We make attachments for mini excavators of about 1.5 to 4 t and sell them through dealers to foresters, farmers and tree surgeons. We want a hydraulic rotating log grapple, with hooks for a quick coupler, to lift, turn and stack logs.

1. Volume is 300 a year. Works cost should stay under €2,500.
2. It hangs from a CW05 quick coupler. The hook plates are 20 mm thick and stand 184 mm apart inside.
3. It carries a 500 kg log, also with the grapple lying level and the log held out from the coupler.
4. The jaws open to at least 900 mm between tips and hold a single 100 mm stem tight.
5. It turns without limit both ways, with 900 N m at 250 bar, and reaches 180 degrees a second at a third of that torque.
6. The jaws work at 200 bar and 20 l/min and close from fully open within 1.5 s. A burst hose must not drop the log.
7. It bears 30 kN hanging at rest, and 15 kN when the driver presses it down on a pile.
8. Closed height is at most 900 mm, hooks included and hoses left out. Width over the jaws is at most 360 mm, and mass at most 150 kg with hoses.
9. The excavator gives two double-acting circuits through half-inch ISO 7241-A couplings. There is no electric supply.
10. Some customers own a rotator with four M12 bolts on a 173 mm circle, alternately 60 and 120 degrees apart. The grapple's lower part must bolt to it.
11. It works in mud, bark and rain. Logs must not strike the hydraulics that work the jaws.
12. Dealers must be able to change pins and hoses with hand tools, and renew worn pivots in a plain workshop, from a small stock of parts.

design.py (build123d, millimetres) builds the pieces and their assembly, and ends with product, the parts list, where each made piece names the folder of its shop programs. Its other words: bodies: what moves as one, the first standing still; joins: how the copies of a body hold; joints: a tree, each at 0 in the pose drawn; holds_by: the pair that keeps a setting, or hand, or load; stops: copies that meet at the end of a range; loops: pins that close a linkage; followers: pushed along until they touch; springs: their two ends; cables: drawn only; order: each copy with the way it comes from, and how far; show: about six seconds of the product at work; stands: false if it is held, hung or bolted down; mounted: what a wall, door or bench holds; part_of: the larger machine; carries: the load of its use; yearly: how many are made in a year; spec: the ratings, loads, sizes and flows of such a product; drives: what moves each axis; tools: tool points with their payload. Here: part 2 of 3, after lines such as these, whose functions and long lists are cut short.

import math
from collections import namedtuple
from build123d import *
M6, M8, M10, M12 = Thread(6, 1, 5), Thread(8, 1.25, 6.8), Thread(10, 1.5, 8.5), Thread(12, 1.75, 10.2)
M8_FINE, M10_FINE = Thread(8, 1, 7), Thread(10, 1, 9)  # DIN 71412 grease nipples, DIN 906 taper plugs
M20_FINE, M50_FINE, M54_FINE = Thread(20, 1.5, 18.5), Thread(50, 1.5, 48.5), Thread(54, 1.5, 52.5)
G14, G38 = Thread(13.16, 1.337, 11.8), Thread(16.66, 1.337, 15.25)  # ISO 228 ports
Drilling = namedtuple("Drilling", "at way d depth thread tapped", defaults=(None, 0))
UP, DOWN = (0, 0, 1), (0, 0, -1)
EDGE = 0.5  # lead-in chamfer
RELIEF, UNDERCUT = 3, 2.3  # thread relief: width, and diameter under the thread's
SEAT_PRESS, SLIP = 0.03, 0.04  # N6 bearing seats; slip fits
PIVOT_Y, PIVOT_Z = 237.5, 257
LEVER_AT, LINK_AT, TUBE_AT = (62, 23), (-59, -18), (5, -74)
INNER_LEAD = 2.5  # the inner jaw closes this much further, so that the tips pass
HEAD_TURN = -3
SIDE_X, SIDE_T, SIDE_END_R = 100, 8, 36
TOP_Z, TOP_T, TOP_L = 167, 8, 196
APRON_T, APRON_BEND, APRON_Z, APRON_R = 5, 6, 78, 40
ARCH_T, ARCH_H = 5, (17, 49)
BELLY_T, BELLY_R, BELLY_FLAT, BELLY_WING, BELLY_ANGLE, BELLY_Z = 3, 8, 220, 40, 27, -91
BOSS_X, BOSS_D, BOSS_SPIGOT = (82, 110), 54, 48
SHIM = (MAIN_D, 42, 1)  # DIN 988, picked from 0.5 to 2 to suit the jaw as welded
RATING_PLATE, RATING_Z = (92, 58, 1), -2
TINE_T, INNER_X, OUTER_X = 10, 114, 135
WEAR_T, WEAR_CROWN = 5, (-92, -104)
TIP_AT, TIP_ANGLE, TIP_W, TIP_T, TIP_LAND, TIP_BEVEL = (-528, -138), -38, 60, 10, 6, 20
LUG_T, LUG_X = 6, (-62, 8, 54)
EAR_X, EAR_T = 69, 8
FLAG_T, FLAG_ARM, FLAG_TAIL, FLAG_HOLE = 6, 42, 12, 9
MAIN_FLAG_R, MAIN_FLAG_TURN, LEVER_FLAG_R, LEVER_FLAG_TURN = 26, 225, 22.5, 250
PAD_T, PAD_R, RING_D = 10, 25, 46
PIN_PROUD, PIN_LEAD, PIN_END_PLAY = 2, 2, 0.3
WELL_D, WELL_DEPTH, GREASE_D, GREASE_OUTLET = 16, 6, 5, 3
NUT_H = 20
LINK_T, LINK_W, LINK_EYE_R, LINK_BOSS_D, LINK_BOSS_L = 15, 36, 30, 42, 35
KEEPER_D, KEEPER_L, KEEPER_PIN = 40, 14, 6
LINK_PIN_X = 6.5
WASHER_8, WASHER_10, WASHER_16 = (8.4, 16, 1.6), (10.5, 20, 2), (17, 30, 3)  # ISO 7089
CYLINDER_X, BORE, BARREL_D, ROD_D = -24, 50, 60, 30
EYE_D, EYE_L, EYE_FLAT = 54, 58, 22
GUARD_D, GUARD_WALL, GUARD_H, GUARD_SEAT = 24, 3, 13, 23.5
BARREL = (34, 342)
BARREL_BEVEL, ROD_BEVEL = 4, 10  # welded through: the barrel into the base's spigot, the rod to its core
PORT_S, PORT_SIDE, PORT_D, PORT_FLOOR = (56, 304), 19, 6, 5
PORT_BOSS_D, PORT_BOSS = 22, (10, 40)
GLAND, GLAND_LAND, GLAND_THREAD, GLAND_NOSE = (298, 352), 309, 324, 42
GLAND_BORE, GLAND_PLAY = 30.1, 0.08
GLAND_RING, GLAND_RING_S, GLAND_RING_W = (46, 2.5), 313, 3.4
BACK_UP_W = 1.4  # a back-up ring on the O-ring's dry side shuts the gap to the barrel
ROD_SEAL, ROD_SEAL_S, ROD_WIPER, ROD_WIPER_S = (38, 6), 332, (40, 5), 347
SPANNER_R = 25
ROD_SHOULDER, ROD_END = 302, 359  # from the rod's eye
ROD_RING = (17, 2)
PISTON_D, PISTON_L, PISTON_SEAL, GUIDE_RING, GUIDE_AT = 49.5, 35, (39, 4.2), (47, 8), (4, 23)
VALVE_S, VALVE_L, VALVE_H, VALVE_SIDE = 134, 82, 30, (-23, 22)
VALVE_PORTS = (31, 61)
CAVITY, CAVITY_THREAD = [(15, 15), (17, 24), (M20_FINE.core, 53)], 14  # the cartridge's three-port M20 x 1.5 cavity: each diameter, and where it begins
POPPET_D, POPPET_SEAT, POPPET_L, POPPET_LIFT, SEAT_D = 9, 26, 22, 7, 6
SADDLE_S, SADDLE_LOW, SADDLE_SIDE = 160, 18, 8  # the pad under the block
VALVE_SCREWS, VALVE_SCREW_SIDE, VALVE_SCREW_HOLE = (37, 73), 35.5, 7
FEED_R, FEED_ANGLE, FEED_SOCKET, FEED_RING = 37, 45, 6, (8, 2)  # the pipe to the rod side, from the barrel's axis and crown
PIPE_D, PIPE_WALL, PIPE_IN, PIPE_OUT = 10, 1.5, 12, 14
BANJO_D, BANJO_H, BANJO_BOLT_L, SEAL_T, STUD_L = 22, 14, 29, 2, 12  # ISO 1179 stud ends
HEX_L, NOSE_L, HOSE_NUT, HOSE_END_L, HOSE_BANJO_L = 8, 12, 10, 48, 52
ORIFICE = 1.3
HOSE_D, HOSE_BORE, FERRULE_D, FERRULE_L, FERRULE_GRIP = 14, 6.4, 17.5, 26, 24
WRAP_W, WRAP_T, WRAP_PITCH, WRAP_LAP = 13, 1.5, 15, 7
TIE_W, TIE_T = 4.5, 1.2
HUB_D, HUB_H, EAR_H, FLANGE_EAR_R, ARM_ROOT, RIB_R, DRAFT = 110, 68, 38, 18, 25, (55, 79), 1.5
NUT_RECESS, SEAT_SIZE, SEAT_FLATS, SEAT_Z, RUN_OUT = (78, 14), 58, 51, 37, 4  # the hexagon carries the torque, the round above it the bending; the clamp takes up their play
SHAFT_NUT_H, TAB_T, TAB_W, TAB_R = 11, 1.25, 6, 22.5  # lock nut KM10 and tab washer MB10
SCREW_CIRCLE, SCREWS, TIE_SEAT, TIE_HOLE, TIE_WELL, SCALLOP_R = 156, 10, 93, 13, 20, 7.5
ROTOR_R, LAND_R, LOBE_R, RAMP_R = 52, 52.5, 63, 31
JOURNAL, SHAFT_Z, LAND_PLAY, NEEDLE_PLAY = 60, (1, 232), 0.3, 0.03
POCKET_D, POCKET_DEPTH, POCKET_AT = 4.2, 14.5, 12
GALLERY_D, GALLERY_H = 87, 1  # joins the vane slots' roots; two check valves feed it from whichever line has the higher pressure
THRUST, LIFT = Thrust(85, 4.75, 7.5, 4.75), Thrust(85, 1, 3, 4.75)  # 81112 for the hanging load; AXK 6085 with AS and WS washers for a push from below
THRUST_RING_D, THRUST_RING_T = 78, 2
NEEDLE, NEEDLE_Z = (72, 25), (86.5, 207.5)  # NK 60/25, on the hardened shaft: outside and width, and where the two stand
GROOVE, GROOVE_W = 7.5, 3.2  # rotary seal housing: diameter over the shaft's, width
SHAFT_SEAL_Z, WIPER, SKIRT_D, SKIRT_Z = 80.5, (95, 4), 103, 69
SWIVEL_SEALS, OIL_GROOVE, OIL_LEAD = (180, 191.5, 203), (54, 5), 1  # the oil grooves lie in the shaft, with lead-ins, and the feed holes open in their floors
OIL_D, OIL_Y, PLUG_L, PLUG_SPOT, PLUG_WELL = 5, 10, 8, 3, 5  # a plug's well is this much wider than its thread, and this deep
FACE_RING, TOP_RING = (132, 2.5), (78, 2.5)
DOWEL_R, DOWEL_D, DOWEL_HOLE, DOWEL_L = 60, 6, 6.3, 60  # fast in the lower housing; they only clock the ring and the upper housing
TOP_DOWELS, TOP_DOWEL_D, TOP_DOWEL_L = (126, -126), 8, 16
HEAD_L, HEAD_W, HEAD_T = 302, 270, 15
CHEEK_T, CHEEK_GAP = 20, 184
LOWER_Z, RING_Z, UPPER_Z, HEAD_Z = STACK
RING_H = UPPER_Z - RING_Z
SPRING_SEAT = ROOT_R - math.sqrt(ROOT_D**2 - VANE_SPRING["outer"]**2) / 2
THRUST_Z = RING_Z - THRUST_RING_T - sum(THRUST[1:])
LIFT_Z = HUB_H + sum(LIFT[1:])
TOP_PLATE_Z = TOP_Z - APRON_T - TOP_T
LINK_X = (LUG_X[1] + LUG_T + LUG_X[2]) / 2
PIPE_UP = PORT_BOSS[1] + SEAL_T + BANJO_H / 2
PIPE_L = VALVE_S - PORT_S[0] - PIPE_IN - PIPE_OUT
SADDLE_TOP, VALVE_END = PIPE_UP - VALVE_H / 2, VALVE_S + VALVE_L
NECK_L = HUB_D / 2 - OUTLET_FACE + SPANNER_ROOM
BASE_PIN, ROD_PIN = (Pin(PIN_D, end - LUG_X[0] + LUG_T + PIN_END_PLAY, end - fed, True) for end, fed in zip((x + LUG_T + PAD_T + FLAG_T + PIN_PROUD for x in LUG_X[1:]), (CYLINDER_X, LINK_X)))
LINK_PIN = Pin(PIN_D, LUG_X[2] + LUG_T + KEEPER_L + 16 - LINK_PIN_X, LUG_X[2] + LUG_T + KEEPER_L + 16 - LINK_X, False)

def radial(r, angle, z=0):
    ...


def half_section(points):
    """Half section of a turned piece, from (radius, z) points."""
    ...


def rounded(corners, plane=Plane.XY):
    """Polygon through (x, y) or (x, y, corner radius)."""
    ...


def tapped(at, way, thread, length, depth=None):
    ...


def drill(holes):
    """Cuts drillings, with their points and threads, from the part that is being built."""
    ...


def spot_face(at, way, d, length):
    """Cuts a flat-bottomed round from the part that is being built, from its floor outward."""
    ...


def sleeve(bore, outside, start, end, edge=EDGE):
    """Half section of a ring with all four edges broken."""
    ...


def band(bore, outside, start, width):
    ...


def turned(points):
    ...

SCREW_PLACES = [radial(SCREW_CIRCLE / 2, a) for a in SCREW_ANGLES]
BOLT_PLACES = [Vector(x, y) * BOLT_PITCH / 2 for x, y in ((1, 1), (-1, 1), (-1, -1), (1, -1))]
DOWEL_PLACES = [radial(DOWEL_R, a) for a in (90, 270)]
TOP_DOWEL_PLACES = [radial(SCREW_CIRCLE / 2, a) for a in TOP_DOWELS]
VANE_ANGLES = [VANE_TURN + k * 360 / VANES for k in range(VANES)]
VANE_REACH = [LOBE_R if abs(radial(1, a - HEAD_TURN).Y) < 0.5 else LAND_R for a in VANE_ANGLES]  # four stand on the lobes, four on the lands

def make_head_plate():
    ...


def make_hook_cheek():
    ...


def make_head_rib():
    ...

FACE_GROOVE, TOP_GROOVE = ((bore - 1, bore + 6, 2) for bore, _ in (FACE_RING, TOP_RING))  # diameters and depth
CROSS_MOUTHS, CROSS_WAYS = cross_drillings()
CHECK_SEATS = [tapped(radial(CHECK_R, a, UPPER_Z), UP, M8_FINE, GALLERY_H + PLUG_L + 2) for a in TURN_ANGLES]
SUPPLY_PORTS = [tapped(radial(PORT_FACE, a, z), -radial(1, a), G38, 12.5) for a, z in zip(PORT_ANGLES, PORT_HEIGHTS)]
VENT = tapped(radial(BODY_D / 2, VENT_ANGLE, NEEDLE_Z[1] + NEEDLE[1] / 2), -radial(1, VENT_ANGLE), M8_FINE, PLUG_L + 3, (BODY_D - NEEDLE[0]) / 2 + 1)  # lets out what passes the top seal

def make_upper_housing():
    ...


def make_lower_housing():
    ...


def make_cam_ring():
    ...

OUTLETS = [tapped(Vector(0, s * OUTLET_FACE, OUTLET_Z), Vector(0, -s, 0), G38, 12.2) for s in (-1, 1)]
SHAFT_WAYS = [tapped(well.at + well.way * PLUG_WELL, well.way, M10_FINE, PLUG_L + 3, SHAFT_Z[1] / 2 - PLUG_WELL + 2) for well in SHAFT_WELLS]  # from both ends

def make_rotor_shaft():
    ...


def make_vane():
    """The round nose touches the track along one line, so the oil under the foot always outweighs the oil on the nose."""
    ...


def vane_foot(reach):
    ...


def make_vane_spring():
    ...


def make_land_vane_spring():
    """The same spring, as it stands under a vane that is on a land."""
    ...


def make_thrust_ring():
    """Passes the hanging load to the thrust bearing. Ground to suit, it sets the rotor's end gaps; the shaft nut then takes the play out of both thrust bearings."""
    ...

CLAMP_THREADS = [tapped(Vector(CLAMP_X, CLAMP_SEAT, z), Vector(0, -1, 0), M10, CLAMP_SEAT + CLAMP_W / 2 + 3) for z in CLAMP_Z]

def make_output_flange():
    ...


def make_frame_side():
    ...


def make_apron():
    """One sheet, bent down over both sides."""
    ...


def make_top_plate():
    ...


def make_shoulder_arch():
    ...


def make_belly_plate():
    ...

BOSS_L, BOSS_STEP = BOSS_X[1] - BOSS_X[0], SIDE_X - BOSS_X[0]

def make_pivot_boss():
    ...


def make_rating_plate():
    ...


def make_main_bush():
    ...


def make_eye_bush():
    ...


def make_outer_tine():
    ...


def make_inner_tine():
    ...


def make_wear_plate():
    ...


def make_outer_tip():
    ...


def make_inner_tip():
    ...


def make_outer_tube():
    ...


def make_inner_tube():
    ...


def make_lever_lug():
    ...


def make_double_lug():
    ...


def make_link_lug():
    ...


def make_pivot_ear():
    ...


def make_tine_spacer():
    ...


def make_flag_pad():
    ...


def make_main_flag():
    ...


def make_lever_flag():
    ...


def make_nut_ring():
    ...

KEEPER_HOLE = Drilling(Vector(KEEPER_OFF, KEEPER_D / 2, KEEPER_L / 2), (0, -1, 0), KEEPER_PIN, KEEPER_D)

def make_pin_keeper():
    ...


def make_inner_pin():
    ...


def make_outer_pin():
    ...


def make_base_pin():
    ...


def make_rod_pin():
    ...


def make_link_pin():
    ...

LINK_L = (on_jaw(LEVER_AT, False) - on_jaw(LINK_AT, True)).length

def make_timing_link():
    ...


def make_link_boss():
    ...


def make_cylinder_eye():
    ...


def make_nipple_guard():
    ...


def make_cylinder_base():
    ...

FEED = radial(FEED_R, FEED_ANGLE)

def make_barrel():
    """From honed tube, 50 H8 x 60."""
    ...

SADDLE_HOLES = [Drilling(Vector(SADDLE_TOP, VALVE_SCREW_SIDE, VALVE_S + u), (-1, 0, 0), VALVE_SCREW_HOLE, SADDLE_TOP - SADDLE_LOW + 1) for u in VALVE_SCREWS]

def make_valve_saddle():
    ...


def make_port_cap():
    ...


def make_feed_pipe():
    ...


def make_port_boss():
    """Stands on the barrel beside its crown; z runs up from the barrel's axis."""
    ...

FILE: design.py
GLAND_OUTSIDE = [(GLAND_NOSE / 2 - EDGE, GLAND[0]), (GLAND_NOSE / 2, GLAND[0] + EDGE), (GLAND_NOSE / 2, GLAND_LAND - 1), (BORE / 2 - 0.6, GLAND_LAND - 1), ((BORE - GLAND_PLAY) / 2, GLAND_LAND),
                 ((BORE - GLAND_PLAY) / 2, GLAND_THREAD), (M54_FINE.d / 2, GLAND_THREAD + 2), (M54_FINE.d / 2, BARREL[1]), (BARREL_D / 2 - EDGE, BARREL[1]), (BARREL_D / 2, BARREL[1] + EDGE),
                 (BARREL_D / 2, GLAND[1] - 1), (BARREL_D / 2 - 1, GLAND[1])]
GLAND_GROOVES = [(GLAND_RING[0], GLAND_RING_S - GLAND_RING_W / 2, GLAND_RING_W + BACK_UP_W), (M54_FINE.d - UNDERCUT, BARREL[1] - RELIEF, RELIEF)]
SPANNER_HOLES = [Drilling(radial(SPANNER_R, a, GLAND[1]), DOWN, 5, 6) for a in (0, 180)]


def make_gland():
    r = GLAND_BORE / 2
    with BuildPart() as part:
        revolve(half_section([*GLAND_OUTSIDE, (ROD_WIPER[0] / 2, GLAND[1]), (ROD_WIPER[0] / 2, ROD_WIPER_S), (r, ROD_WIPER_S), (r, GLAND[0] + EDGE), (r + EDGE, GLAND[0])]), Axis.Z)
        revolve(half_section(band(ROD_D, ROD_SEAL[0], ROD_SEAL_S, ROD_SEAL[1])), Axis.Z, mode=Mode.SUBTRACT)
        for d, z, width in GLAND_GROOVES:
            revolve(half_section(band(d, M54_FINE.d, z, width)), Axis.Z, mode=Mode.SUBTRACT)
        drill(SPANNER_HOLES)
    return part.part


ROD_OUTSIDE = [(M20_FINE.d / 2 - 1, ROD_END), (M20_FINE.d / 2, ROD_END - 1), (M20_FINE.d / 2, ROD_SHOULDER), (ROD_D / 2 - 1, ROD_SHOULDER), (ROD_D / 2, ROD_SHOULDER - 3)]
ROD_RING_S = ROD_SHOULDER + PISTON_L / 2
ROD_GROOVES = [(ROD_RING[0], ROD_RING_S - 1.4, 2.8), (M20_FINE.d - UNDERCUT, ROD_SHOULDER + PISTON_L - RELIEF, RELIEF)]


def make_piston_rod():
    """From hard-chromed bar, 30 f7."""
    with BuildPart() as part:
        revolve(half_section([(0, ROD_END), *ROD_OUTSIDE, (ROD_D / 2, EYE_FLAT + ROD_BEVEL), (ROD_D / 2 - ROD_BEVEL, EYE_FLAT), (0, EYE_FLAT)]), Axis.Z)
        for d, z, width in ROD_GROOVES:
            revolve(half_section(band(d, ROD_D, z, width)), Axis.Z, mode=Mode.SUBTRACT)
    return part.part


PISTON_BORE = M20_FINE.d + 0.05
PISTON_GROOVES = [(PISTON_SEAL[0], (PISTON_L - PISTON_SEAL[1]) / 2, PISTON_SEAL[1])] + [(GUIDE_RING[0], z, GUIDE_RING[1]) for z in GUIDE_AT]


def make_piston():
    with BuildPart() as part:
        revolve(half_section(sleeve(PISTON_BORE, PISTON_D, 0, PISTON_L)), Axis.Z)
        for d, z, width in PISTON_GROOVES:
            revolve(half_section(band(d, BORE, z, width)), Axis.Z, mode=Mode.SUBTRACT)
    return part.part


VALVE_OUTLET = tapped(Vector(0, 0, 0), Vector(UP), G38, 12.5)
VALVE_INLETS = [tapped(Vector(0, VALVE_SIDE[0], u), Vector(0, 1, 0), G14, 13.2, 19) for u in VALVE_PORTS]
FACE_PORT = Drilling(Vector(-VALVE_H / 2, FEED.Y - PORT_SIDE, VALVE_PORTS[1]), (1, 0, 0), PORT_D - 1, VALVE_H / 2 - 3)
FACE_RECESS = (FEED_RING[0] + 2 * FEED_RING[1], 1.5)
VALVE_THREADS = [tapped(Vector(-VALVE_H / 2, VALVE_SCREW_SIDE - PORT_SIDE, u), (1, 0, 0), M6, 11) for u in VALVE_SCREWS]


def make_valve_block():
    """Closing oil passes the cartridge on its way to the barrel's base; opening oil pilots it open on its way down through the saddle to the rod side."""
    with BuildPart() as part:
        with BuildSketch():
            with Locations((0, sum(VALVE_SIDE) / 2)):
                Rectangle(VALVE_H, VALVE_SIDE[1] - VALVE_SIDE[0])
        extrude(amount=VALVE_L)
        for d, start in CAVITY + [(M20_FINE.d, VALVE_L - CAVITY_THREAD)]:
            spot_face((0, 0, start), UP, d, VALVE_L)
        spot_face(FACE_PORT.at, FACE_PORT.way, *FACE_RECESS)
        drill([VALVE_OUTLET, FACE_PORT, *VALVE_INLETS, *VALVE_THREADS])
    return part.part


def make_transfer_pipe():
    """Cut to fit; the block's screws are tightened last."""
    return turned(band(PIPE_D - 2 * PIPE_WALL, PIPE_D, 0, PIPE_L))


# ================================================================ bought parts; needles, seal lips, tapers, the balls and springs of valves and couplings, and the couplings' poppets are left out
def hexagon(flats, start, end):
    corner = flats / math.sqrt(3)
    cut = (corner - flats / 2) * 0.8
    with BuildPart() as part:
        with BuildSketch(Plane.XY.offset(start)):
            RegularPolygon(corner, 6)
        extrude(amount=end - start)
        revolve(half_section([(0, start), (flats / 2 - 0.05, start), (corner + 0.05, start + cut), (corner + 0.05, end - cut), (flats / 2 - 0.05, end), (0, end)]), Axis.Z, mode=Mode.INTERSECT)
    return part.part


def fitting(steps, hexagons=(), bores=()):
    """Round steps, hexagons and bores, each (size across, from, to)."""
    with BuildPart() as part:
        for d, start, end in steps:
            revolve(half_section(band(0, d, start, end - start)), Axis.Z)
        for sizes in hexagons:
            add(hexagon(*sizes))
        for d, start, end in bores:
            spot_face((0, 0, start), UP, d, end - start)
    return part.part


def shank(d, length):
    return [(0, -length), (d / 2 - 0.6, -length), (d / 2, 0.6 - length), (d / 2, 0)]


def socket_screw(d, length, head, key):
    top = d if head else 0
    with BuildPart() as part:
        revolve(half_section(shank(d, length) + ([(head / 2, 0), (head / 2, 0.9 * d), (head / 2 - 0.09 * d, d)] if head else []) + [(0, top)]), Axis.Z)
        with BuildSketch(Plane.XY.offset(top)):
            RegularPolygon(key / 2, 6, major_radius=False)
        extrude(amount=-0.55 * d if head else -3, mode=Mode.SUBTRACT)
    return part.part


def make_flange_bolt():
    with BuildPart() as part:
        revolve(half_section(shank(16, 80) + [(0, 0)]), Axis.Z)
        add(hexagon(24, 0, 10))
    return part.part


def lock_nut(d, flats, body, height):
    with BuildPart() as part:
        add(hexagon(flats, 0, body))
        revolve(half_section([(0, body), (0.47 * flats, body), (0.47 * flats, height - 0.07 * flats), (0.4 * flats, height), (0, height)]), Axis.Z)
        Hole(d / 2)
    return part.part


def make_shaft_nut():
    with BuildPart() as part:
        revolve(half_section([(M50_FINE.d / 2, 0), (35, 0), (35, 8.5), (30.5, SHAFT_NUT_H), (M50_FINE.d / 2, SHAFT_NUT_H)]), Axis.Z)
        with PolarLocations(35, 4):
            Box(5, 6, 22, mode=Mode.SUBTRACT)
    return part.part


def make_tab_washer():
    """The inner tab lies in the shaft's slot, and one outer tab is bent into a slot of the nut."""
    with BuildPart() as part:
        with BuildSketch():
            Circle(30.5)
            with PolarLocations(33.5, 16, 360 / 17, 360 * 16 / 17):
                Rectangle(7, 5)
            with Locations((31.75, 0)):
                Rectangle(4.5, 5)
            Circle(M50_FINE.d / 2 + 0.1, mode=Mode.SUBTRACT)
            with Locations((TAB_R + 2, 0)):
                Rectangle(4, TAB_W - 0.2)
        extrude(amount=TAB_T)
        with Locations((34, 0, 0)):
            Box(TAB_T, 5, 5, align=(Align.MAX, Align.CENTER, Align.MAX))
    return part.part


def dowel(d, length):
    return turned([(0, 0), (0.4 * d, 0), (d / 2, 0.1 * d), (d / 2, length - 0.1 * d), (0.4 * d, length), (0, length)])


def ring(bore, outside, width):
    return turned(band(bore, outside, 0, width))


def o_ring(bore, cord):
    with BuildPart() as part:
        Torus((bore + cord) / 2, cord / 2)
    return part.part


def lip_seal(running, seat, width):
    """Stands on its seat; the crown is drawn into the face that it runs on by its preload."""
    a, b = running / 2, seat / 2
    lift = (b - a) * 0.12
    return turned([(b, 0.1), (b, width - 0.1), (a + 3 * lift, width - 0.3), (a - lift, 0.6 * width), (a - lift, 0.4 * width), (a + 3 * lift, 0.3)])


def make_guide_ring():
    with BuildPart() as part:
        revolve(half_section(band(GUIDE_RING[0], BORE - 0.06, 0, GUIDE_RING[1])), Axis.Z, 355)
    return part.part


def thrust_rollers(bearing):
    """Housing washer, cage and rollers."""
    with BuildPart() as part:
        revolve(half_section(band(JOURNAL + 2, bearing.outside, 0, bearing.washer)), Axis.Z)
        revolve(half_section(band(JOURNAL + 2, bearing.outside - 2, bearing.washer, bearing.roller - 1)), Axis.Z)
        with Locations((0, 0, bearing.washer + bearing.roller / 2)):
            with PolarLocations((JOURNAL + bearing.outside) / 4, 22):
                Cylinder(bearing.roller / 2, 7.5, rotation=(0, 90, 0))
    return part.part


def screw_in_valve(bore):
    with BuildPart() as part:
        add(socket_screw(M8_FINE.d, PLUG_L, 0, 4))
        Hole(bore / 2)
    return part.part


def make_valve_cartridge():
    (nose, start), (land, _), _ = CAVITY
    with BuildPart() as part:
        add(fitting([(nose - SLIP, start + 1, CAVITY[1][1]), (13, CAVITY[1][1], VALVE_L), (land - SLIP, 42, CAVITY[2][1]), (M20_FINE.d, VALVE_L - CAVITY_THREAD + 3, VALVE_L), (17, VALVE_L, VALVE_L + 22)],
                    [(22, VALVE_L, VALVE_L + 9)], [(SEAT_D, start, POPPET_SEAT), (POPPET_D, POPPET_SEAT, POPPET_SEAT + POPPET_L + POPPET_LIFT), (2, POPPET_SEAT, VALVE_L + 22)]))
        with Locations((0, 0, VALVE_PORTS[0] - 1)):
            Cylinder(2.5, land, rotation=(90, 0, 0), mode=Mode.SUBTRACT)
    return part.part


def make_valve_poppet():
    r = (POPPET_D - SLIP) / 2
    return turned([(0, POPPET_SEAT - 1), (SEAT_D / 2 - 1, POPPET_SEAT - 1), (r, POPPET_SEAT + r - SEAT_D / 2), (r, POPPET_SEAT + POPPET_L), (0, POPPET_SEAT + POPPET_L)])


def make_grease_nipple():
    with BuildPart() as part:
        revolve(half_section([(0, -5.5), (4, -5.5), (4, 0), (2.4, 3), (2.4, 5.5), (3.25, 6.5), (3.25, 8), (2, 9.5), (0, 9.5)]), Axis.Z)
        add(hexagon(9, 0, 3))
    return part.part


def make_nipple_cap():
    return turned([(3.1, 3.5), (5.5, 3.5), (5.5, 9.5), (4, 11.5), (0, 11.5), (0, 9.5), (3.1, 9.5)])


def adapter(neck, orifice=9):
    end = neck + HEX_L + NOSE_L
    return fitting([(G38.d, -STUD_L, end)] + [(21.8, 0, neck)] * bool(neck), [(22, neck, neck + HEX_L)], [(9, -STUD_L, 3), (orifice, 3, 5), (9, 5, end)])


def make_hose_end():
    return fitting([(13, 17, 22), (FERRULE_D, HOSE_END_L - FERRULE_L, HOSE_END_L)], [(22, 0, 17)], [(G38.d, 0, HOSE_NUT), (7, 0, HOSE_END_L), (HOSE_D, HOSE_END_L - FERRULE_GRIP, HOSE_END_L)])


def make_pipe_coupling():
    stop = PIPE_IN - SEAL_T
    return fitting([(G38.d, -STUD_L, 0), (16, HEX_L, 12)], [(22, 0, HEX_L), (19, 11, 26)], [(8, -STUD_L, 26), (PIPE_D, stop, 26)])


def banjo(steps, bores):
    """Ring along z, with its tail along x."""
    with BuildPart() as part:
        revolve(half_section([(0, -BANJO_H / 2), (BANJO_D / 2 - 1, -BANJO_H / 2), (BANJO_D / 2, -4), (BANJO_D / 2, 4), (BANJO_D / 2 - 1, BANJO_H / 2), (0, BANJO_H / 2)]), Axis.Z)
        add(fitting(steps), rotation=(0, 90, 0))
        Hole(G14.d / 2 + 0.07)
        Cylinder(8.5, 8, mode=Mode.SUBTRACT)
        for d, start, end in bores:
            spot_face((start, 0, 0), (1, 0, 0), d, end - start)
    return part.part


def make_banjo_bolt():
    with BuildPart() as part:
        add(fitting([(G14.d, -BANJO_BOLT_L, 0)], [(19, 0, 6)], [(7, -BANJO_BOLT_L, -5)]))
        with Locations((0, 0, -SEAL_T - BANJO_H / 2)):
            Cylinder(2.5, 20, rotation=(0, 90, 0), mode=Mode.SUBTRACT)
    return part.part


def make_male_coupling():
    return fitting([(G38.d, -NOSE_L, 0), (20.5, 16, 26), (18, 26, 30), (20.5, 30, 46)], [(27, 0, 16)], [(9, -NOSE_L, 40)])  # ISO 7241-A


def make_female_coupling():
    ribs = [(37, z, z + 4) for z in (16, 22, 28, 40, 46)]
    return fitting([(G38.d, -NOSE_L, 0), (26, 10, 16), (34, 16, 50), *ribs], [(27, 0, 10)], [(9, -NOSE_L, 24), (20.5, 30, 50)])  # ISO 7241-A


def dust_cover(body, neck, neck_z, lid_z, reach):
    """Cap or plug, with the strap and ring that keep it on its coupling."""
    with BuildPart() as part:
        revolve(half_section(body), Axis.Z)
        revolve(half_section(band(neck, neck + 8, neck_z, 2)), Axis.Z)
        bow = (lid_z - neck_z) / 2 - 1
        extrude(rounded([(neck / 2 + 1, neck_z), (reach, neck_z, bow + 1.5), (reach, lid_z + 2, bow + 1.5), (14, lid_z + 2), (14, lid_z),
                         (reach - 2, lid_z, bow - 0.5), (reach - 2, neck_z + 2, bow - 0.5), (neck / 2 + 1, neck_z + 2)], Plane.XZ), 4, both=True)
    return part.part


def make_dust_cap():
    return dust_cover([(10, 32), (13, 32), (13, 56), (18, 58), (18, 61), (0, 61), (0, 56), (10, 56)], 20, 18, 58.5, 46)


def make_dust_plug():
    return dust_cover([(8, 38), (10.5, 38), (10.5, 50), (19, 50), (19, 55), (0, 55), (0, 52), (8, 52)], 25.3, 12, 52, 42)


# ================================================================ places
def facing(at, way, across=None):
    """A piece's z along way, and its x along across."""
    return Plane(at, x_dir=across, z_dir=way).location


FLIP = Rot(180, 0, 0)
FRAME = Pos(0, 0, PIVOT_Z)
FLANK = FRAME * Plane.YZ.location  # x along the frame, y up, z along the pins
OUTER = FLANK * Pos(PIVOT_Y, 0, 0)
INNER = FLANK * Rot(0, 180, 0) * Pos(PIVOT_Y, 0, 0) * Rot(0, 0, -INNER_LEAD)
ROTOR = FRAME * Pos(0, 0, TOP_Z)
STATOR = ROTOR * Rot(0, 0, HEAD_TURN)
HEAD = STATOR * Pos(0, 0, HEAD_Z + HEAD_T)


def spot(place, *point):
    return (place * Pos(*point)).position


def heading(place, *way):
    return spot(place, *way) - place.position


def outer(x, at=(0, 0), turn=0):
    return OUTER * Pos(*at, x) * Rot(0, 0, turn)


def inner(x, at=(0, 0), turn=0):
    """On the inner jaw, with z toward +x: for pieces that are symmetric about their own x axis."""
    return INNER * Pos(*at, -x) * Rot(0, 0, turn) * FLIP


def inner_plate(x, thickness):
    return INNER * Pos(0, 0, -x - thickness)


def both_sides(jaw, x, at=(0, 0), turn=0):
    return [jaw(x, at, turn), jaw(-x, at, turn) * FLIP]


def bushed(place, length):
    return [place, place * Pos(0, 0, length) * FLIP]


BASE_EYE, ROD_EYE = inner(CYLINDER_X, LEVER_AT).position, outer(CYLINDER_X, LEVER_AT).position
LINK_FOOT, LINK_HEAD = inner(LINK_X, LINK_AT).position, outer(LINK_X, LEVER_AT).position
ALONG = (ROD_EYE - BASE_EYE).normalized()
ABOVE = Vector(1, 0, 0).cross(ALONG)
CYLINDER, ROD = facing(BASE_EYE, ALONG, ABOVE), facing(ROD_EYE, -ALONG, ABOVE)  # x up, z along the axis
LINK = facing(LINK_FOOT, (1, 0, 0), LINK_HEAD - LINK_FOOT)
VALVE = CYLINDER * Pos(PIPE_UP, PORT_SIDE, VALVE_S)
PISTON = ROD * Pos(0, 0, ROD_SHOULDER)
EYES = [end * facing((0, EYE_L / 2, 0), (0, -1, 0), (0, 0, 1)) * Pos(0, 0, EYE_L) * FLIP for end in (CYLINDER, ROD)]
GUARDS = [end * facing((GUARD_SEAT, 0, 0), (1, 0, 0)) for end in (CYLINDER, ROD)]
BOSSES = [FRAME * facing((s * BOSS_X[0], y, 0), (s, 0, 0)) for y in (-PIVOT_Y, PIVOT_Y) for s in (1, -1)]
LINK_BOSSES = [LINK * Pos(x, 0, -LINK_BOSS_L / 2) for x in (0, LINK_L)]
MAIN_FLAGS = both_sides(inner, INNER_X + TINE_T, turn=MAIN_FLAG_TURN) + both_sides(outer, OUTER_X + TINE_T, turn=MAIN_FLAG_TURN)
LEVER_FLAGS = [jaw(x + LUG_T + PAD_T, LEVER_AT, LEVER_FLAG_TURN) for jaw, x in zip((inner, outer), LUG_X[1:])]
PINS = [flag * Pos(0, 0, FLAG_T + PIN_PROUD) for flag in MAIN_FLAGS + LEVER_FLAGS] + [inner(LINK_PIN_X + LINK_PIN.length, LINK_AT, 180)]
KEEPER = inner(LUG_X[2] + LUG_T, LINK_AT, 180)
VANE_PLACES = [ROTOR * facing(radial(vane_foot(reach), a, RING_Z + RING_H / 2), radial(1, a), UP) for a, reach in zip(VANE_ANGLES, VANE_REACH)]
VANE_SPRINGS = {reach: [(n, vane * Pos(x, 0, SPRING_SEAT - vane_foot(reach))) for n, vane in enumerate(VANE_PLACES, 1) if VANE_REACH[n - 1] == reach for x in (-POCKET_AT, POCKET_AT)] for reach in (LOBE_R, LAND_R)}
PORTS = [STATOR * facing(port.at, -port.way, port.way.cross(Vector(UP))) for port in SUPPLY_PORTS] + [ROTOR * facing(port.at, -port.way, (1, 0, 0)) for port in OUTLETS]
PORT_HOSE_ENDS = [port * Pos(0, 0, SEAL_T + neck + HEX_L + NOSE_L - HOSE_NUT) for port, neck in zip(PORTS, [0] * 4 + [NECK_L] * 2)]
VALVE_MOUTH = VALVE * FLIP
BANJO_SEATS = [CYLINDER * facing((PORT_BOSS[1], PORT_SIDE, PORT_S[0]), (1, 0, 0), UP)]
BANJO_SEATS += [VALVE * facing(port.at, -port.way, (0, 0, way)) for port, way in zip(VALVE_INLETS, (-1, 1))]
BANJOS = [seat * Pos(0, 0, SEAL_T + BANJO_H / 2) for seat in BANJO_SEATS]

# Supply hoses, coiled over the head: points from the head plate's top, then where the ferrule lies, the way it points and the way its cap's strap stands.
SUPPLY_HOSES = [
    ([(171, -150, -16), (233, -153, 53), (233, -133, 174), (149, -105, 264), (28, -95, 293), (-65, -95, 292), (-149, -104, 255), (-207, -113, 179), (-186, -88, 87), (-100, -83, 62), (30, -82, 50)],
     (164, -78, 15), (92, -6, -55), (1, -1, 1)),
    ([(231, -53, -6), (284, -54, 78), (249, -56, 203), (149, -73, 279), (28, -95, 308), (-73, -93, 308), (-167, -114, 275), (-223, -107, 188), (-200, -76, 96), (-100, -66, 62), (10, -54, 48)],
     (106, -42, 35), (116, 20, -33), (0, 1, -0.3)),
    ([(232, 34, 3), (270, 33, 98), (239, -3, 209), (146, -47, 281), (28, -80, 308), (-81, -54, 295), (-179, -23, 230), (-200, 22, 149), (-158, 54, 91), (-68, 66, 59), (30, 62, 49)],
     (168, 58, 20), (113, 10, -23), (0, -1, 0.6)),
    ([(197, 139, 1), (242, 84, 89), (214, 16, 185), (138, -46, 260), (28, -80, 293), (-78, -46, 278), (-166, -16, 222), (-184, 32, 149), (-150, 72, 94), (-68, 83, 59), (30, 82, 53)],
     (140, 78, 24), (116, 6, -72), (0, 0, 1)),
]
CROWN_TIE, FRONT_TIE, REAR_TIE = ((15, 15), (0, 66, 60)), ((17, 0), (123, -10, 94)), ((17, 0), (-25, 118, -28))  # the last two hold the hoses only, not the hooks


def bundle(point, *hoses):
    return sum((Vector(SUPPLY_HOSES[k][0][point]) for k in hoses), Vector()) / len(hoses)


def loose_end(ferrule, way, strap):
    way = Vector(way).normalized()
    return HEAD * facing(Vector(ferrule) + way * HOSE_END_L, way, Vector(strap) - way * Vector(strap).dot(way))


LOOSE_ENDS = [loose_end(*hose[1:]) for hose in SUPPLY_HOSES]
COUPLINGS = [end * Pos(0, 0, NOSE_L - HOSE_NUT) for end in LOOSE_ENDS]
# Jaw hoses: points from the middle between the pivots, and the lengths of guard at the flange and at the valve.
JAW_HOSES = [([(2, -193, 212), (1, -261, 207), (-10, -307, 168), (-26, -302, 110), (-35, -251, 76)], 160, 85),
             ([(4, 200, 205), (1, 237, 199), (-14, 268, 184), (-42, 280, 162), (-68, 267, 139), (-85, 237, 124), (-78, 166, 105), (-53, 57, 86)], 400, 30)]


def hose_line(start, points, end):
    """Straight in both ferrules, and free between them."""
    with BuildLine() as line:
        first, last = Line(*start), Line(*end)
        Spline(start[1], *points, end[0], tangents=(first % 1, last % 0), tangent_scalars=(1, 1))
    return line.wire()


def make_supply_hose(k):
    line = hose_line([spot(PORT_HOSE_ENDS[k], 0, 0, HOSE_END_L - s) for s in (FERRULE_GRIP, 0)], [spot(HEAD, *p) for p in SUPPLY_HOSES[k][0]],
                     [spot(LOOSE_ENDS[k], 0, 0, s - HOSE_END_L) for s in (0, FERRULE_GRIP)])
    with BuildPart() as part:
        with BuildSketch(Plane(line @ 0, z_dir=line % 0)):
            Circle(HOSE_D / 2)
            Circle(HOSE_BORE / 2, mode=Mode.SUBTRACT)
        sweep(path=line)
    return part.part


def make_cable_tie(spread, tail):
    """Round hoses whose centres are spread so far across and upward, with its lock and loose tail."""
    r = HOSE_D / 2 + 0.5
    width, height = (size + 2 * r for size in spread)
    with BuildPart() as part:
        with BuildSketch(Plane.YZ):
            RectangleRounded(width + 2 * TIE_T, height + 2 * TIE_T, HOSE_D / 2 + TIE_T)
            RectangleRounded(width, height, HOSE_D / 2, mode=Mode.SUBTRACT)
        extrude(amount=TIE_W / 2, both=True)
        with Locations((0, 0, height / 2 + 3.5)):
            Box(7, 7, 6)
            with Locations(Plane((0, 0, 0), x_dir=Vector(tail).cross(Vector(UP)), z_dir=tail)):
                Box(TIE_W, TIE_T, Vector(tail).length, align=(Align.CENTER, Align.CENTER, Align.MIN))
    return part.part


def jaw_hose_line(k):
    start, end = PORT_HOSE_ENDS[4 + k], BANJOS[1 + k]
    return hose_line([spot(start, 0, 0, HOSE_END_L - s) for s in (WRAP_LAP, 0)], [spot(FRAME, *p) for p in JAW_HOSES[k][0]], [spot(end, HOSE_BANJO_L - s, 0, 0) for s in (0, WRAP_LAP)])


def make_spiral_guard(k, from_barrel=False):
    """A flat band wound along a jaw hose, starting over a ferrule. It is left off the stretch that flexes most"""
    line, steps = jaw_hose_line(k), 10
    rails, across = [[], [], [], []], Vector(1, 0, 0)
    for n in range(round(JAW_HOSES[k][1 + from_barrel] / WRAP_PITCH * steps)):
        run = n * WRAP_PITCH / steps / line.length
        at, way = (line @ (1 - run), -(line % (1 - run))) if from_barrel else (line @ run, line % run)
        across = (across - way * across.dot(way)).normalized()
        out = across.rotate(Axis((0, 0, 0), way), n * 360 / steps)
        for rail, (r, s) in zip(rails, band(FERRULE_D, FERRULE_D + 2 * WRAP_T, -WRAP_W, WRAP_W)):
            rail.append(at + out * r + way * s)
    edges = [Edge.make_spline(rail, parameters=list(range(len(rail)))) for rail in rails]
    ends = [Face(Wire.make_polygon([rail[n] for rail in rails])) for n in (0, -1)]
    with BuildPart() as part:
        add(Solid(Shell([Face.make_surface_from_curves(a, b) for a, b in zip(edges, edges[1:] + edges)] + ends)))
    return part.part


if __name__ == "__main__":
    cheek, side, arch, boss, main_bush, eye_bush = make_hook_cheek(), make_frame_side(), make_shoulder_arch(), make_pivot_boss(), make_main_bush(), make_eye_bush()
    outer_tine, inner_tine, wear, lug, ear, spacer = make_outer_tine(), make_inner_tine(), make_wear_plate(), make_lever_lug(), make_pivot_ear(), make_tine_spacer()
    pad, nut_ring, main_flag, lever_flag, inner_pin, outer_pin = make_flag_pad(), make_nut_ring(), make_main_flag(), make_lever_flag(), make_inner_pin(), make_outer_pin()
    link_boss, eye, guard, vane, lobe_spring, land_spring = make_link_boss(), make_cylinder_eye(), make_nipple_guard(), make_vane(), make_vane_spring(), make_land_vane_spring()
    head_screw, tie_screw, flag_screw, valve_screw = socket_screw(10, 35, 16, 8), socket_screw(12, 100, 18, 10), socket_screw(8, 16, 13, 6), socket_screw(6, 25, 10, 5)
    plug, cross_plug, check_valve, shim = socket_screw(M10_FINE.d, PLUG_L, 0, 5), socket_screw(M8_FINE.d, PLUG_L, 0, 4), screw_in_valve(3), ring(*SHIM)
    needle_bearing, shaft_washer, restrictor = ring(JOURNAL + NEEDLE_PLAY, *NEEDLE), ring(JOURNAL, THRUST.outside, THRUST.shaft_washer), adapter(0, ORIFICE)
    bolt, bolt_nut, fine_nut = make_flange_bolt(), lock_nut(16, 24, 14.8, 19.6), lock_nut(20, 30, 14, NUT_H)

    washer_8, washer_10, washer_16, seal_14, seal_38 = ring(*WASHER_8), ring(*WASHER_10), ring(*WASHER_16), ring(13.7, 20.6, SEAL_T), ring(17.3, 23.8, SEAL_T)
    ring_dowel, head_dowel, face_ring = dowel(DOWEL_D, DOWEL_L), dowel(TOP_DOWEL_D, TOP_DOWEL_L), o_ring(*FACE_RING)
    swivel_seal, guide_ring = lip_seal(JOURNAL, JOURNAL + GROOVE, GROOVE_W), make_guide_ring()
    nipple, nipple_cap, port_adapter, long_adapter, hose_end = make_grease_nipple(), make_nipple_cap(), adapter(0), adapter(NECK_L), make_hose_end()
    pipe_banjo = banjo([(13, 0, 22)], [(7, 0, 22), (PIPE_D + 0.1, PIPE_OUT, 22)])
    hose_banjo = banjo([(11, 0, HOSE_BANJO_L), (FERRULE_D, HOSE_BANJO_L - FERRULE_L, HOSE_BANJO_L)], [(6, 0, HOSE_BANJO_L)])
    banjo_bolt, male, female, dust_cap, dust_plug = make_banjo_bolt(), make_male_coupling(), make_female_coupling(), make_dust_cap(), make_dust_plug()

    assembly = Compound(children=[
        HEAD * Pos(0, 0, -HEAD_T) * make_head_plate(),  # Head plate-1
        *[HEAD * Pos(0, y, 0) * Rot(90, 0, 0) * cheek for y in (-CHEEK_GAP / 2, CHEEK_GAP / 2 + CHEEK_T)],  # Hook cheek
        HEAD * Plane.YZ.offset(-HEAD_T / 2).location * make_head_rib(),  # Head rib-1
        *[HEAD * Pos(at) * washer_10 for at in SCREW_PLACES],  # Head washer
        *[HEAD * Pos(at) * Pos(0, 0, WASHER_10[2]) * head_screw for at in SCREW_PLACES],  # Head screw
        *[STATOR * Pos(at) * Pos(0, 0, HEAD_Z - TOP_DOWEL_L / 2) * head_dowel for at in TOP_DOWEL_PLACES],  # Head dowel

        STATOR * make_upper_housing(),  # Upper housing-1
        STATOR * Pos(0, 0, RING_Z) * make_cam_ring(),  # Cam ring-1
        STATOR * make_lower_housing(),  # Lower housing-1
        *[STATOR * Pos(at) * Pos(0, 0, TIE_SEAT) * FLIP * tie_screw for at in SCREW_PLACES],  # Tie screw
        *[STATOR * Pos(at) * Pos(0, 0, RING_Z + (RING_H - DOWEL_L) / 2) * ring_dowel for at in DOWEL_PLACES],  # Ring dowel
        *[STATOR * Pos(0, 0, z) * face_ring for z in (RING_Z - FACE_GROOVE[2] / 2, UPPER_Z + FACE_GROOVE[2] / 2)],  # Housing O-ring
        STATOR * Pos(0, 0, HEAD_Z - TOP_GROOVE[2] / 2) * o_ring(*TOP_RING),  # Top O-ring-1
        *[STATOR * facing(hole.at + hole.way, -hole.way) * cross_plug for hole in CROSS_MOUTHS],  # Housing plug
        STATOR * facing(VENT.at + VENT.way, -VENT.way) * screw_in_valve(1.5),  # Vent plug-1
        *[STATOR * facing(seat.at + seat.way * GALLERY_H, DOWN) * check_valve for seat in CHECK_SEATS],  # Gallery valve
        *[ROTOR * facing(hole.at, -hole.way) * plug for hole in SHAFT_WAYS],  # Oil plug
        STATOR * Pos(0, 0, NEEDLE_Z[1]) * needle_bearing,  # Upper needle bearing-1
        STATOR * Pos(0, 0, NEEDLE_Z[0]) * needle_bearing,  # Lower needle bearing-1
        STATOR * Pos(0, 0, THRUST_Z) * thrust_rollers(THRUST),  # Thrust bearing-1
        ROTOR * Pos(0, 0, THRUST_Z + THRUST.washer + THRUST.roller) * shaft_washer,  # Thrust bearing washer-1
        STATOR * Pos(0, 0, LIFT_Z) * FLIP * ring(JOURNAL + 2, LIFT.outside, LIFT.washer + LIFT.roller),  # Lift bearing-1
        ROTOR * Pos(0, 0, HUB_H) * shaft_washer,  # Lift bearing washer-1
        *[STATOR * Pos(0, 0, z - GROOVE_W / 2) * swivel_seal for z in SWIVEL_SEALS],  # Swivel seal
        STATOR * Pos(0, 0, SHAFT_SEAL_Z) * swivel_seal,  # Shaft seal-1
        STATOR * Pos(0, 0, SKIRT_Z) * lip_seal(LIFT.outside, *WIPER),  # Shaft wiper-1
        ROTOR * make_rotor_shaft(),  # Rotor shaft-1
        ROTOR * Pos(0, 0, RING_Z - THRUST_RING_T) * make_thrust_ring(),  # Thrust ring-1
        *[place * vane for place in VANE_PLACES],  # Vane
        *[place * lobe_spring for _, place in VANE_SPRINGS[LOBE_R]],  # Vane spring
        *[place * land_spring for _, place in VANE_SPRINGS[LAND_R]],  # Land vane spring
        ROTOR * make_output_flange(),  # Output flange-1
        ROTOR * Pos(0, 0, NUT_RECESS[1] - TAB_T) * Rot(0, 0, -90) * make_tab_washer(),  # Tab washer-1
        ROTOR * Pos(0, 0, NUT_RECESS[1] - TAB_T - SHAFT_NUT_H) * make_shaft_nut(),  # Shaft nut-1
        *[ROTOR * facing(hole.at, -hole.way) * head_screw for hole in CLAMP_THREADS],  # Clamp screw
        *[ROTOR * Pos(at) * Pos(0, 0, -APRON_T - TOP_T - WASHER_16[2]) * FLIP * bolt for at in BOLT_PLACES],  # Flange bolt
        *[ROTOR * Pos(at) * Pos(0, 0, z) * washer_16 for z in (EAR_H, -APRON_T - TOP_T - WASHER_16[2]) for at in BOLT_PLACES],  # Flange washer
        *[ROTOR * Pos(at) * Pos(0, 0, EAR_H + WASHER_16[2]) * bolt_nut for at in BOLT_PLACES],  # Flange nut

        *[FLANK * Pos(0, 0, x) * side for x in (SIDE_X, -SIDE_X - SIDE_T)],  # Frame side
        FRAME * make_apron(),  # Apron-1
        FRAME * Pos(0, 0, TOP_PLATE_Z) * make_top_plate(),  # Top plate-1
        *[FRAME * Pos(0, y, TOP_PLATE_Z) * Rot(90, 0, 0) * arch for y in (2 * ARCH_T - TOP_L / 2, TOP_L / 2 - ARCH_T)],  # Shoulder arch
        FRAME * Pos(0, 0, BELLY_Z) * make_belly_plate(),  # Belly plate-1
        *[place * boss for place in BOSSES],  # Pivot boss
        *[end * main_bush for place in BOSSES for end in bushed(place, BOSS_L)],  # Main bush
        FLANK * Pos(0, RATING_Z, SIDE_X + SIDE_T) * make_rating_plate(),  # Rating plate-1

        *[inner_plate(x, TINE_T) * inner_tine for x in (INNER_X, -INNER_X - TINE_T)],  # Inner tine
        *[outer(x) * outer_tine for x in (OUTER_X, -OUTER_X - TINE_T)],  # Outer tine
        *[inner_plate(x, WEAR_T) * wear for x in (INNER_X - WEAR_T, -INNER_X)],  # Wear plate
        *[outer(x) * wear for x in (OUTER_X + TINE_T, -OUTER_X - TINE_T - WEAR_T)],  # Wear plate
        INNER * Pos(*TUBE_AT) * make_inner_tube(),  # Inner tube-1
        OUTER * Pos(*TUBE_AT) * make_outer_tube(),  # Outer tube-1
        INNER * Pos(*TIP_AT) * Rot(0, 0, TIP_ANGLE) * Rot(-90, 0, 0) * make_inner_tip(),  # Inner tip-1
        OUTER * Pos(*TIP_AT) * Rot(0, 0, TIP_ANGLE) * Rot(-90, 0, 0) * make_outer_tip(),  # Outer tip-1
        inner_plate(LUG_X[0], LUG_T) * lug,  # Lever lug-1
        *[outer(x) * lug for x in LUG_X],  # Lever lug
        inner_plate(LUG_X[1], LUG_T) * make_double_lug(),  # Double lug-1
        inner_plate(LUG_X[2], LUG_T) * make_link_lug(),  # Link lug-1
        KEEPER * make_pin_keeper(),  # Pin keeper-1
        *[inner_plate(x, EAR_T) * ear for x in (EAR_X, -EAR_X - EAR_T)],  # Pivot ear
        *[outer(x) * ear for x in (EAR_X, -EAR_X - EAR_T)],  # Pivot ear
        *[place * spacer for place in both_sides(outer, INNER_X)],  # Tine spacer
        *[place * shim for jaw in (inner, outer) for place in both_sides(jaw, INNER_X - SHIM[2])],  # Pivot shim
        *[flag * Pos(0, 0, -PAD_T) * pad for flag in LEVER_FLAGS],  # Flag pad
        *[jaw(LUG_X[0] - LUG_T, LEVER_AT) * nut_ring for jaw in (inner, outer)],  # Nut ring

        *[place * inner_pin for place in PINS[:2]],  # Inner pin
        *[place * outer_pin for place in PINS[2:4]],  # Outer pin
        PINS[4] * make_base_pin(),  # Base pin-1
        PINS[5] * make_rod_pin(),  # Rod pin-1
        PINS[6] * make_link_pin(),  # Link pin-1
        KEEPER * facing(KEEPER_HOLE.at, KEEPER_HOLE.way) * ring(3.5, KEEPER_PIN, KEEPER_D),  # Spring pin-1
        *[place * main_flag for place in MAIN_FLAGS],  # Main flag
        *[place * lever_flag for place in LEVER_FLAGS],  # Lever flag
        *[place * Pos(FLAG_ARM, 0, FLAG_T) * washer_8 for place in MAIN_FLAGS + LEVER_FLAGS],  # Flag washer
        *[place * Pos(FLAG_ARM, 0, FLAG_T + WASHER_8[2]) * flag_screw for place in MAIN_FLAGS + LEVER_FLAGS],  # Flag screw
        *[place * Pos(0, 0, -pin.length) * FLIP * fine_nut for place, pin in zip(PINS[4:], (BASE_PIN, ROD_PIN))],  # Pin nut
        *[place * nipple for place in [pin * Pos(0, 0, -WELL_DEPTH) for pin in PINS] + GUARDS],  # Grease nipple
        *[pin * Pos(0, 0, -WELL_DEPTH) * nipple_cap for pin in PINS[:6]],  # Nipple cap

        LINK * Pos(0, 0, -LINK_T / 2) * make_timing_link(),  # Timing link-1
        *[place * link_boss for place in LINK_BOSSES],  # Link boss
        *[end * eye_bush for place in LINK_BOSSES for end in bushed(place, LINK_BOSS_L)],  # Eye bush
        *[end * eye_bush for place in EYES for end in bushed(place, EYE_L)],  # Eye bush
        *[place * eye for place in EYES],  # Cylinder eye
        *[place * guard for place in GUARDS],  # Nipple guard
        CYLINDER * make_cylinder_base(),  # Cylinder base-1
        CYLINDER * make_barrel(),  # Barrel-1
        CYLINDER * facing((0, PORT_SIDE, PORT_S[0]), (1, 0, 0), DOWN) * make_port_boss(),  # Port boss-1
        CYLINDER * make_valve_saddle(),  # Valve saddle-1
        CYLINDER * Pos(FEED) * Pos(0, 0, VALVE_END - FEED_SOCKET) * make_feed_pipe(),  # Feed pipe-1
        CYLINDER * make_port_cap(),  # Port cap-1
        CYLINDER * make_gland(),  # Gland-1
        CYLINDER * Pos(0, 0, GLAND_RING_S) * o_ring(*GLAND_RING),  # Gland O-ring-1
        CYLINDER * Pos(0, 0, GLAND_RING_S + GLAND_RING_W / 2) * ring(GLAND_RING[0], BORE, BACK_UP_W),  # Back-up ring-1
        CYLINDER * Pos(0, 0, ROD_SEAL_S) * lip_seal(ROD_D, *ROD_SEAL),  # Rod seal-1
        CYLINDER * Pos(0, 0, ROD_WIPER_S) * lip_seal(ROD_D, *ROD_WIPER),  # Rod wiper-1
        ROD * make_piston_rod(),  # Piston rod-1
        ROD * Pos(0, 0, ROD_RING_S) * o_ring(*ROD_RING),  # Rod O-ring-1
        PISTON * make_piston(),  # Piston-1
        PISTON * Pos(0, 0, PISTON_GROOVES[0][1]) * lip_seal(BORE, *PISTON_SEAL),  # Piston seal-1
        *[PISTON * Pos(0, 0, z) * guide_ring for z in GUIDE_AT],  # Guide ring
        PISTON * Pos(0, 0, PISTON_L) * fine_nut,  # Piston nut-1

        VALVE * make_valve_block(),  # Valve block-1
        VALVE * make_valve_cartridge(),  # Holding valve-1
        VALVE * make_valve_poppet(),  # Holding valve poppet-1
        VALVE * facing(FACE_PORT.at, FACE_PORT.way) * Pos(0, 0, FACE_RECESS[1] / 2) * o_ring(*FEED_RING),  # Saddle O-ring-1
        *[CYLINDER * facing((SADDLE_LOW, hole.at.Y, hole.at.Z), hole.way) * valve_screw for hole in SADDLE_HOLES],  # Valve screw
        VALVE_MOUTH * Pos(0, 0, SEAL_T) * make_pipe_coupling(),  # Pipe coupling-1
        VALVE_MOUTH * Pos(0, 0, PIPE_IN) * make_transfer_pipe(),  # Transfer pipe-1
        BANJOS[0] * pipe_banjo,  # Pipe banjo-1
        *[place * hose_banjo for place in BANJOS[1:]],  # Hose banjo
        *[seat * Pos(0, 0, z) * seal_14 for z in (0, SEAL_T + BANJO_H) for seat in BANJO_SEATS],  # Banjo washer
        *[seat * Pos(0, 0, 2 * SEAL_T + BANJO_H) * banjo_bolt for seat in BANJO_SEATS],  # Banjo bolt
        *[place * seal_38 for place in PORTS + [VALVE_MOUTH]],  # Port washer
        *[port * Pos(0, 0, SEAL_T) * port_adapter for port in PORTS[1:3]],  # Port adapter
        *[port * Pos(0, 0, SEAL_T) * restrictor for port in PORTS[:4:3]],  # Restrictor
        *[port * Pos(0, 0, SEAL_T) * long_adapter for port in PORTS[4:]],  # Long adapter
        *[place * hose_end for place in PORT_HOSE_ENDS + [end * FLIP for end in LOOSE_ENDS]],  # Hose end
        make_supply_hose(0),  # Left turn hose-1
        make_supply_hose(1),  # Closing hose-1
        make_supply_hose(2),  # Opening hose-1
        make_supply_hose(3),  # Right turn hose-1
        HEAD * Pos(bundle(4, 0, 1, 2, 3)) * make_cable_tie(*CROWN_TIE),  # Crown tie-1
        HEAD * Pos(bundle(9, 0, 1)) * make_cable_tie(*FRONT_TIE),  # Front tie-1
        HEAD * Pos(bundle(9, 2, 3)) * make_cable_tie(*REAR_TIE),  # Rear tie-1
        make_spiral_guard(0),  # Front guard-1
        make_spiral_guard(0, from_barrel=True),  # Valve guard-1
        make_spiral_guard(1),  # Rear guard-1
        *[place * male for place in COUPLINGS[::2]],  # Male coupling
        *[place * female for place in COUPLINGS[1::2]],  # Female coupling
        COUPLINGS[0] * dust_cap,  # Blue dust cap-1
        COUPLINGS[1] * dust_plug,  # Red dust plug-1
        COUPLINGS[2] * dust_cap,  # Red dust cap-1
        COUPLINGS[3] * dust_plug,  # Blue dust plug-1
    ])


# ================================================================ product
S355, HARD, ALLOY, IRON = "structural steel S355", "wear steel 450 HB", "alloy steel 42CrMo4", "ductile iron"
BLACK, BLUE, YELLOW, ZINC = "#141416 paint", "#1f3a9c paint", "#f2c318 plastic", "zinc steel"
RIGHT, LEFT, BACK, FRONT = (1, 0, 0), (-1, 0, 0), (0, 1, 0), (0, -1, 0)


def made(material, finish, *names):
    return {name: {"folder": name.lower().replace(" ", "_"), "material": material, "finish": finish} for name in names}


def thread(male, size, start, end):
    return {"male": male, "d": size.d, "pitch": size.pitch, "from": [0, 0, start], "to": [0, 0, end]}


def plated(name, *threads):
    return {"bought": name, "material": "steel", "finish": ZINC, "threads": list(threads)}


def soft(name, finish="black rubber", material="rubber NBR"):
    return {"bought": name, "material": material, "finish": finish}


def some(name, *numbers):
    return [f"{name}-{n}" for n in numbers]


def every(name, count):
    return some(name, *range(1, count + 1))


def one(*names):
    return [f"{name}-1" for name in names]


def joined(how, copies, others):
    """Each copy to its partner, or all of them to one."""
    return [[a, b, how] for a, b in zip(copies, [others] * len(copies) if isinstance(others, str) else others)]


def put(copies, way=None, travel=0):
    return {"put": [copies] if isinstance(copies, str) else copies, **({"from": list(way), "travel": travel} if way is not None else {})}


def group(name, *steps):
    return {"group": name, "steps": list(steps)}


def out_of(place):
    return heading(place, *UP)


HOSES = ["Left turn hose", "Closing hose", "Opening hose", "Right turn hose"]
CARTRIDGE = "vented counterbalance valve cartridge M20 x 1.5, 40 l/min, pilot ratio 4:1, relief set to 260 bar"
TIES, SPIRALS = ["Crown tie", "Front tie", "Rear tie"], ["Front guard", "Valve guard", "Rear guard"]
pieces = {
    **made(S355, BLUE, "Head plate", "Hook cheek", "Head rib"),
    **made(IRON, BLACK, "Upper housing", "Lower housing", "Output flange", "Gland"),
    **made("case-hardening steel 16MnCr5", BLACK, "Cam ring"),
    **made(ALLOY, "steel", "Rotor shaft", "Thrust ring"),
    **made("tool steel O1", "steel", "Vane"),
    **made("spring steel", "steel", "Vane spring", "Land vane spring"),
    **made(S355, BLACK, "Frame side", "Top plate", "Shoulder arch", "Belly plate", "Pivot boss", "Pin keeper", "Inner tube", "Outer tube",
           "Tine spacer", "Flag pad", "Nut ring", "Timing link", "Link boss", "Cylinder eye", "Nipple guard", "Cylinder base", "Barrel", "Port boss", "Valve saddle", "Port cap"),
    **made(HARD, BLACK, "Inner tine", "Outer tine", "Wear plate", "Inner tip", "Outer tip", "Lever lug", "Double lug", "Link lug", "Pivot ear"),
    **made("structural steel S420MC", BLACK, "Apron"),
    **made("mild steel S235", BLACK, "Feed pipe"),
    **made(ALLOY, ZINC, "Inner pin", "Outer pin", "Base pin", "Rod pin", "Link pin"),
    **made(S355, ZINC, "Main flag", "Lever flag"),
    **made("mild steel S235", ZINC, "Transfer pipe"),
    **made("free-cutting steel 11SMnPb30", ZINC, "Valve block"),
    **made("phosphor bronze", "bronze", "Main bush", "Eye bush"),
    **made("aluminium 5052-H32", "aluminium", "Rating plate"),
    **made(S355, "chrome", "Piston rod"),
    **made(IRON, "cast iron", "Piston"),
    **{name: {"bought": size, "finish": ZINC} for name, size in {
        "Head washer": "ISO7089 M10", "Head screw": "ISO4762 M10x35", "Flange bolt": "ISO4017 M16x80", "Flange washer": "ISO7089 M16", "Flange nut": "ISO7040 M16",
        "Flag washer": "ISO7089 M8", "Flag screw": "ISO4762 M8x16", "Valve screw": "ISO4762 M6x25"}.items()},
    **{name: {"bought": size, "finish": "blackened steel"} for name, size in {"Tie screw": "ISO4762 M12x100", "Clamp screw": "ISO4762 M10x35"}.items()},
    "Head dowel": {"bought": "ISO2338 8x16"},
    "Ring dowel": {"bought": "ISO2338 6x60"},
    "Housing O-ring": soft("ORING 132x2.5"),
    "Top O-ring": soft("ORING 78x2.5"),
    "Gland O-ring": soft("ORING 46x2.5"),
    "Back-up ring": {"bought": "scarf-cut back-up ring 46 x 50 x 1.4", "material": "PTFE", "finish": "white plastic", "flexible": True},
    "Rod O-ring": soft("ORING 17x2"),
    "Saddle O-ring": soft("ORING 8x2"),
    **{name: soft("rotary seal 60 x 67.5 x 3.2, 300 bar") for name in ("Swivel seal", "Shaft seal")},
    "Shaft wiper": soft("metal-cased wiper 85 x 95 x 4"),
    "Rod seal": soft("rod seal 30 x 38 x 6"),
    "Rod wiper": soft("metal-cased wiper 30 x 40 x 5"),
    "Piston seal": soft("piston seal 50 x 39 x 4.2"),
    **{name: {**soft(f"compact hydraulic hose 2SC DN6, 400 bar, least bend radius 45, cut for the {name.lower()}"), "flexible": True, "grams": 380} for name in HOSES},
    **{name: {"bought": f"cable tie 4.5 x {length}", "material": "PA6", "finish": f"{colour} plastic", "flexible": True} for name, length, colour in zip(TIES, (200, 250, 190), ("#a9d3ee", "black", "black"))},
    "Guide ring": {"bought": "split guide band 50 x 47 x 8", "material": "PTFE", "finish": "brown plastic", "flexible": True},
    **{name: {"bought": f"spiral band 20 mm, cut for the {name.lower()}", "material": "HDPE", "finish": YELLOW, "flexible": True} for name in SPIRALS},
    **{name: {"bought": size, "material": "steel", "finish": "steel", "grams": grams} for name, size, grams in (
        ("Upper needle bearing", "needle roller bearing NK 60/25", 185), ("Lower needle bearing", "needle roller bearing NK 60/25", 185),
        ("Thrust bearing", "roller thrust bearing 81112", 165), ("Thrust bearing washer", "roller thrust bearing 81112", 105),
        ("Lift bearing", "needle thrust bearing AXK 6085 with washers AS and WS", 55), ("Lift bearing washer", "needle thrust bearing AXK 6085 with washers AS and WS", 105))},
    "Tab washer": {"bought": "tab washer DIN 5406 MB10", "material": "steel", "finish": "steel"},
    "Pivot shim": {"bought": "shim ring DIN 988 30 x 42 x 1", "material": "steel", "finish": "steel"},
    "Gallery valve": {**plated("screw-in check valve M8 x 1, 500 bar", thread(True, M8_FINE, 0, -PLUG_L)), "finish": "steel"},
    "Holding valve": plated(CARTRIDGE, thread(True, M20_FINE, VALVE_L, VALVE_L - CAVITY_THREAD + 3)),
    "Holding valve poppet": plated(CARTRIDGE),
    "Spring pin": {"bought": "spring pin ISO 8752 6 x 40", "material": "spring steel", "finish": ZINC},
    "Shaft nut": plated("lock nut KM10, M50 x 1.5", thread(False, M50_FINE, 0, SHAFT_NUT_H)),
    **{name: plated("lock nut DIN 985 M20 x 1.5", thread(False, M20_FINE, 0, NUT_H)) for name in ("Pin nut", "Piston nut")},
    "Oil plug": {**plated("taper plug DIN 906 M10 x 1", thread(True, M10_FINE, 0, -PLUG_L)), "finish": "blackened steel"},
    "Housing plug": {**plated("taper plug DIN 906 M8 x 1", thread(True, M8_FINE, 0, -PLUG_L)), "finish": "blackened steel"},
    "Vent plug": {**plated("relief vent plug M8 x 1, 0.3 bar", thread(True, M8_FINE, 0, -PLUG_L)), "finish": "blackened steel"},
    "Grease nipple": plated("grease nipple DIN 71412 A M8 x 1", thread(True, M8_FINE, 0, -5.5)),
    "Nipple cap": soft("grease nipple cap", YELLOW, "TPE"),
    "Port adapter": plated("hydraulic adapter G3/8 x G3/8", thread(True, G38, 0, -STUD_L), thread(True, G38, HEX_L, HEX_L + NOSE_L)),
    "Restrictor": plated("one-way restrictor adapter G3/8 x G3/8, orifice 1.3 inward, free outward", thread(True, G38, 0, -STUD_L), thread(True, G38, HEX_L, HEX_L + NOSE_L)),
    "Long adapter": plated("extended hydraulic adapter G3/8 x G3/8", thread(True, G38, 0, -STUD_L), thread(True, G38, NECK_L + HEX_L, NECK_L + HEX_L + NOSE_L)),
    "Hose end": plated("crimped hose end DKR G3/8", thread(False, G38, 0, HOSE_NUT)),
    "Hose banjo": plated("crimped hose banjo G1/4"),
    "Pipe banjo": plated("brazing banjo G1/4 for 10 mm pipe"),
    "Banjo bolt": plated("banjo bolt G1/4", thread(True, G14, -BANJO_H, -BANJO_BOLT_L)),
    "Pipe coupling": plated("cutting ring stud coupling 10L G3/8", thread(True, G38, 0, -STUD_L)),
    "Banjo washer": plated("bonded sealing washer G1/4"),
    "Port washer": plated("bonded sealing washer G3/8"),
    "Male coupling": plated("quick coupling plug ISO 7241-A 12.5", thread(True, G38, 0, -NOSE_L)),
    "Female coupling": plated("quick coupling socket ISO 7241-A 12.5", thread(True, G38, 0, -NOSE_L)),
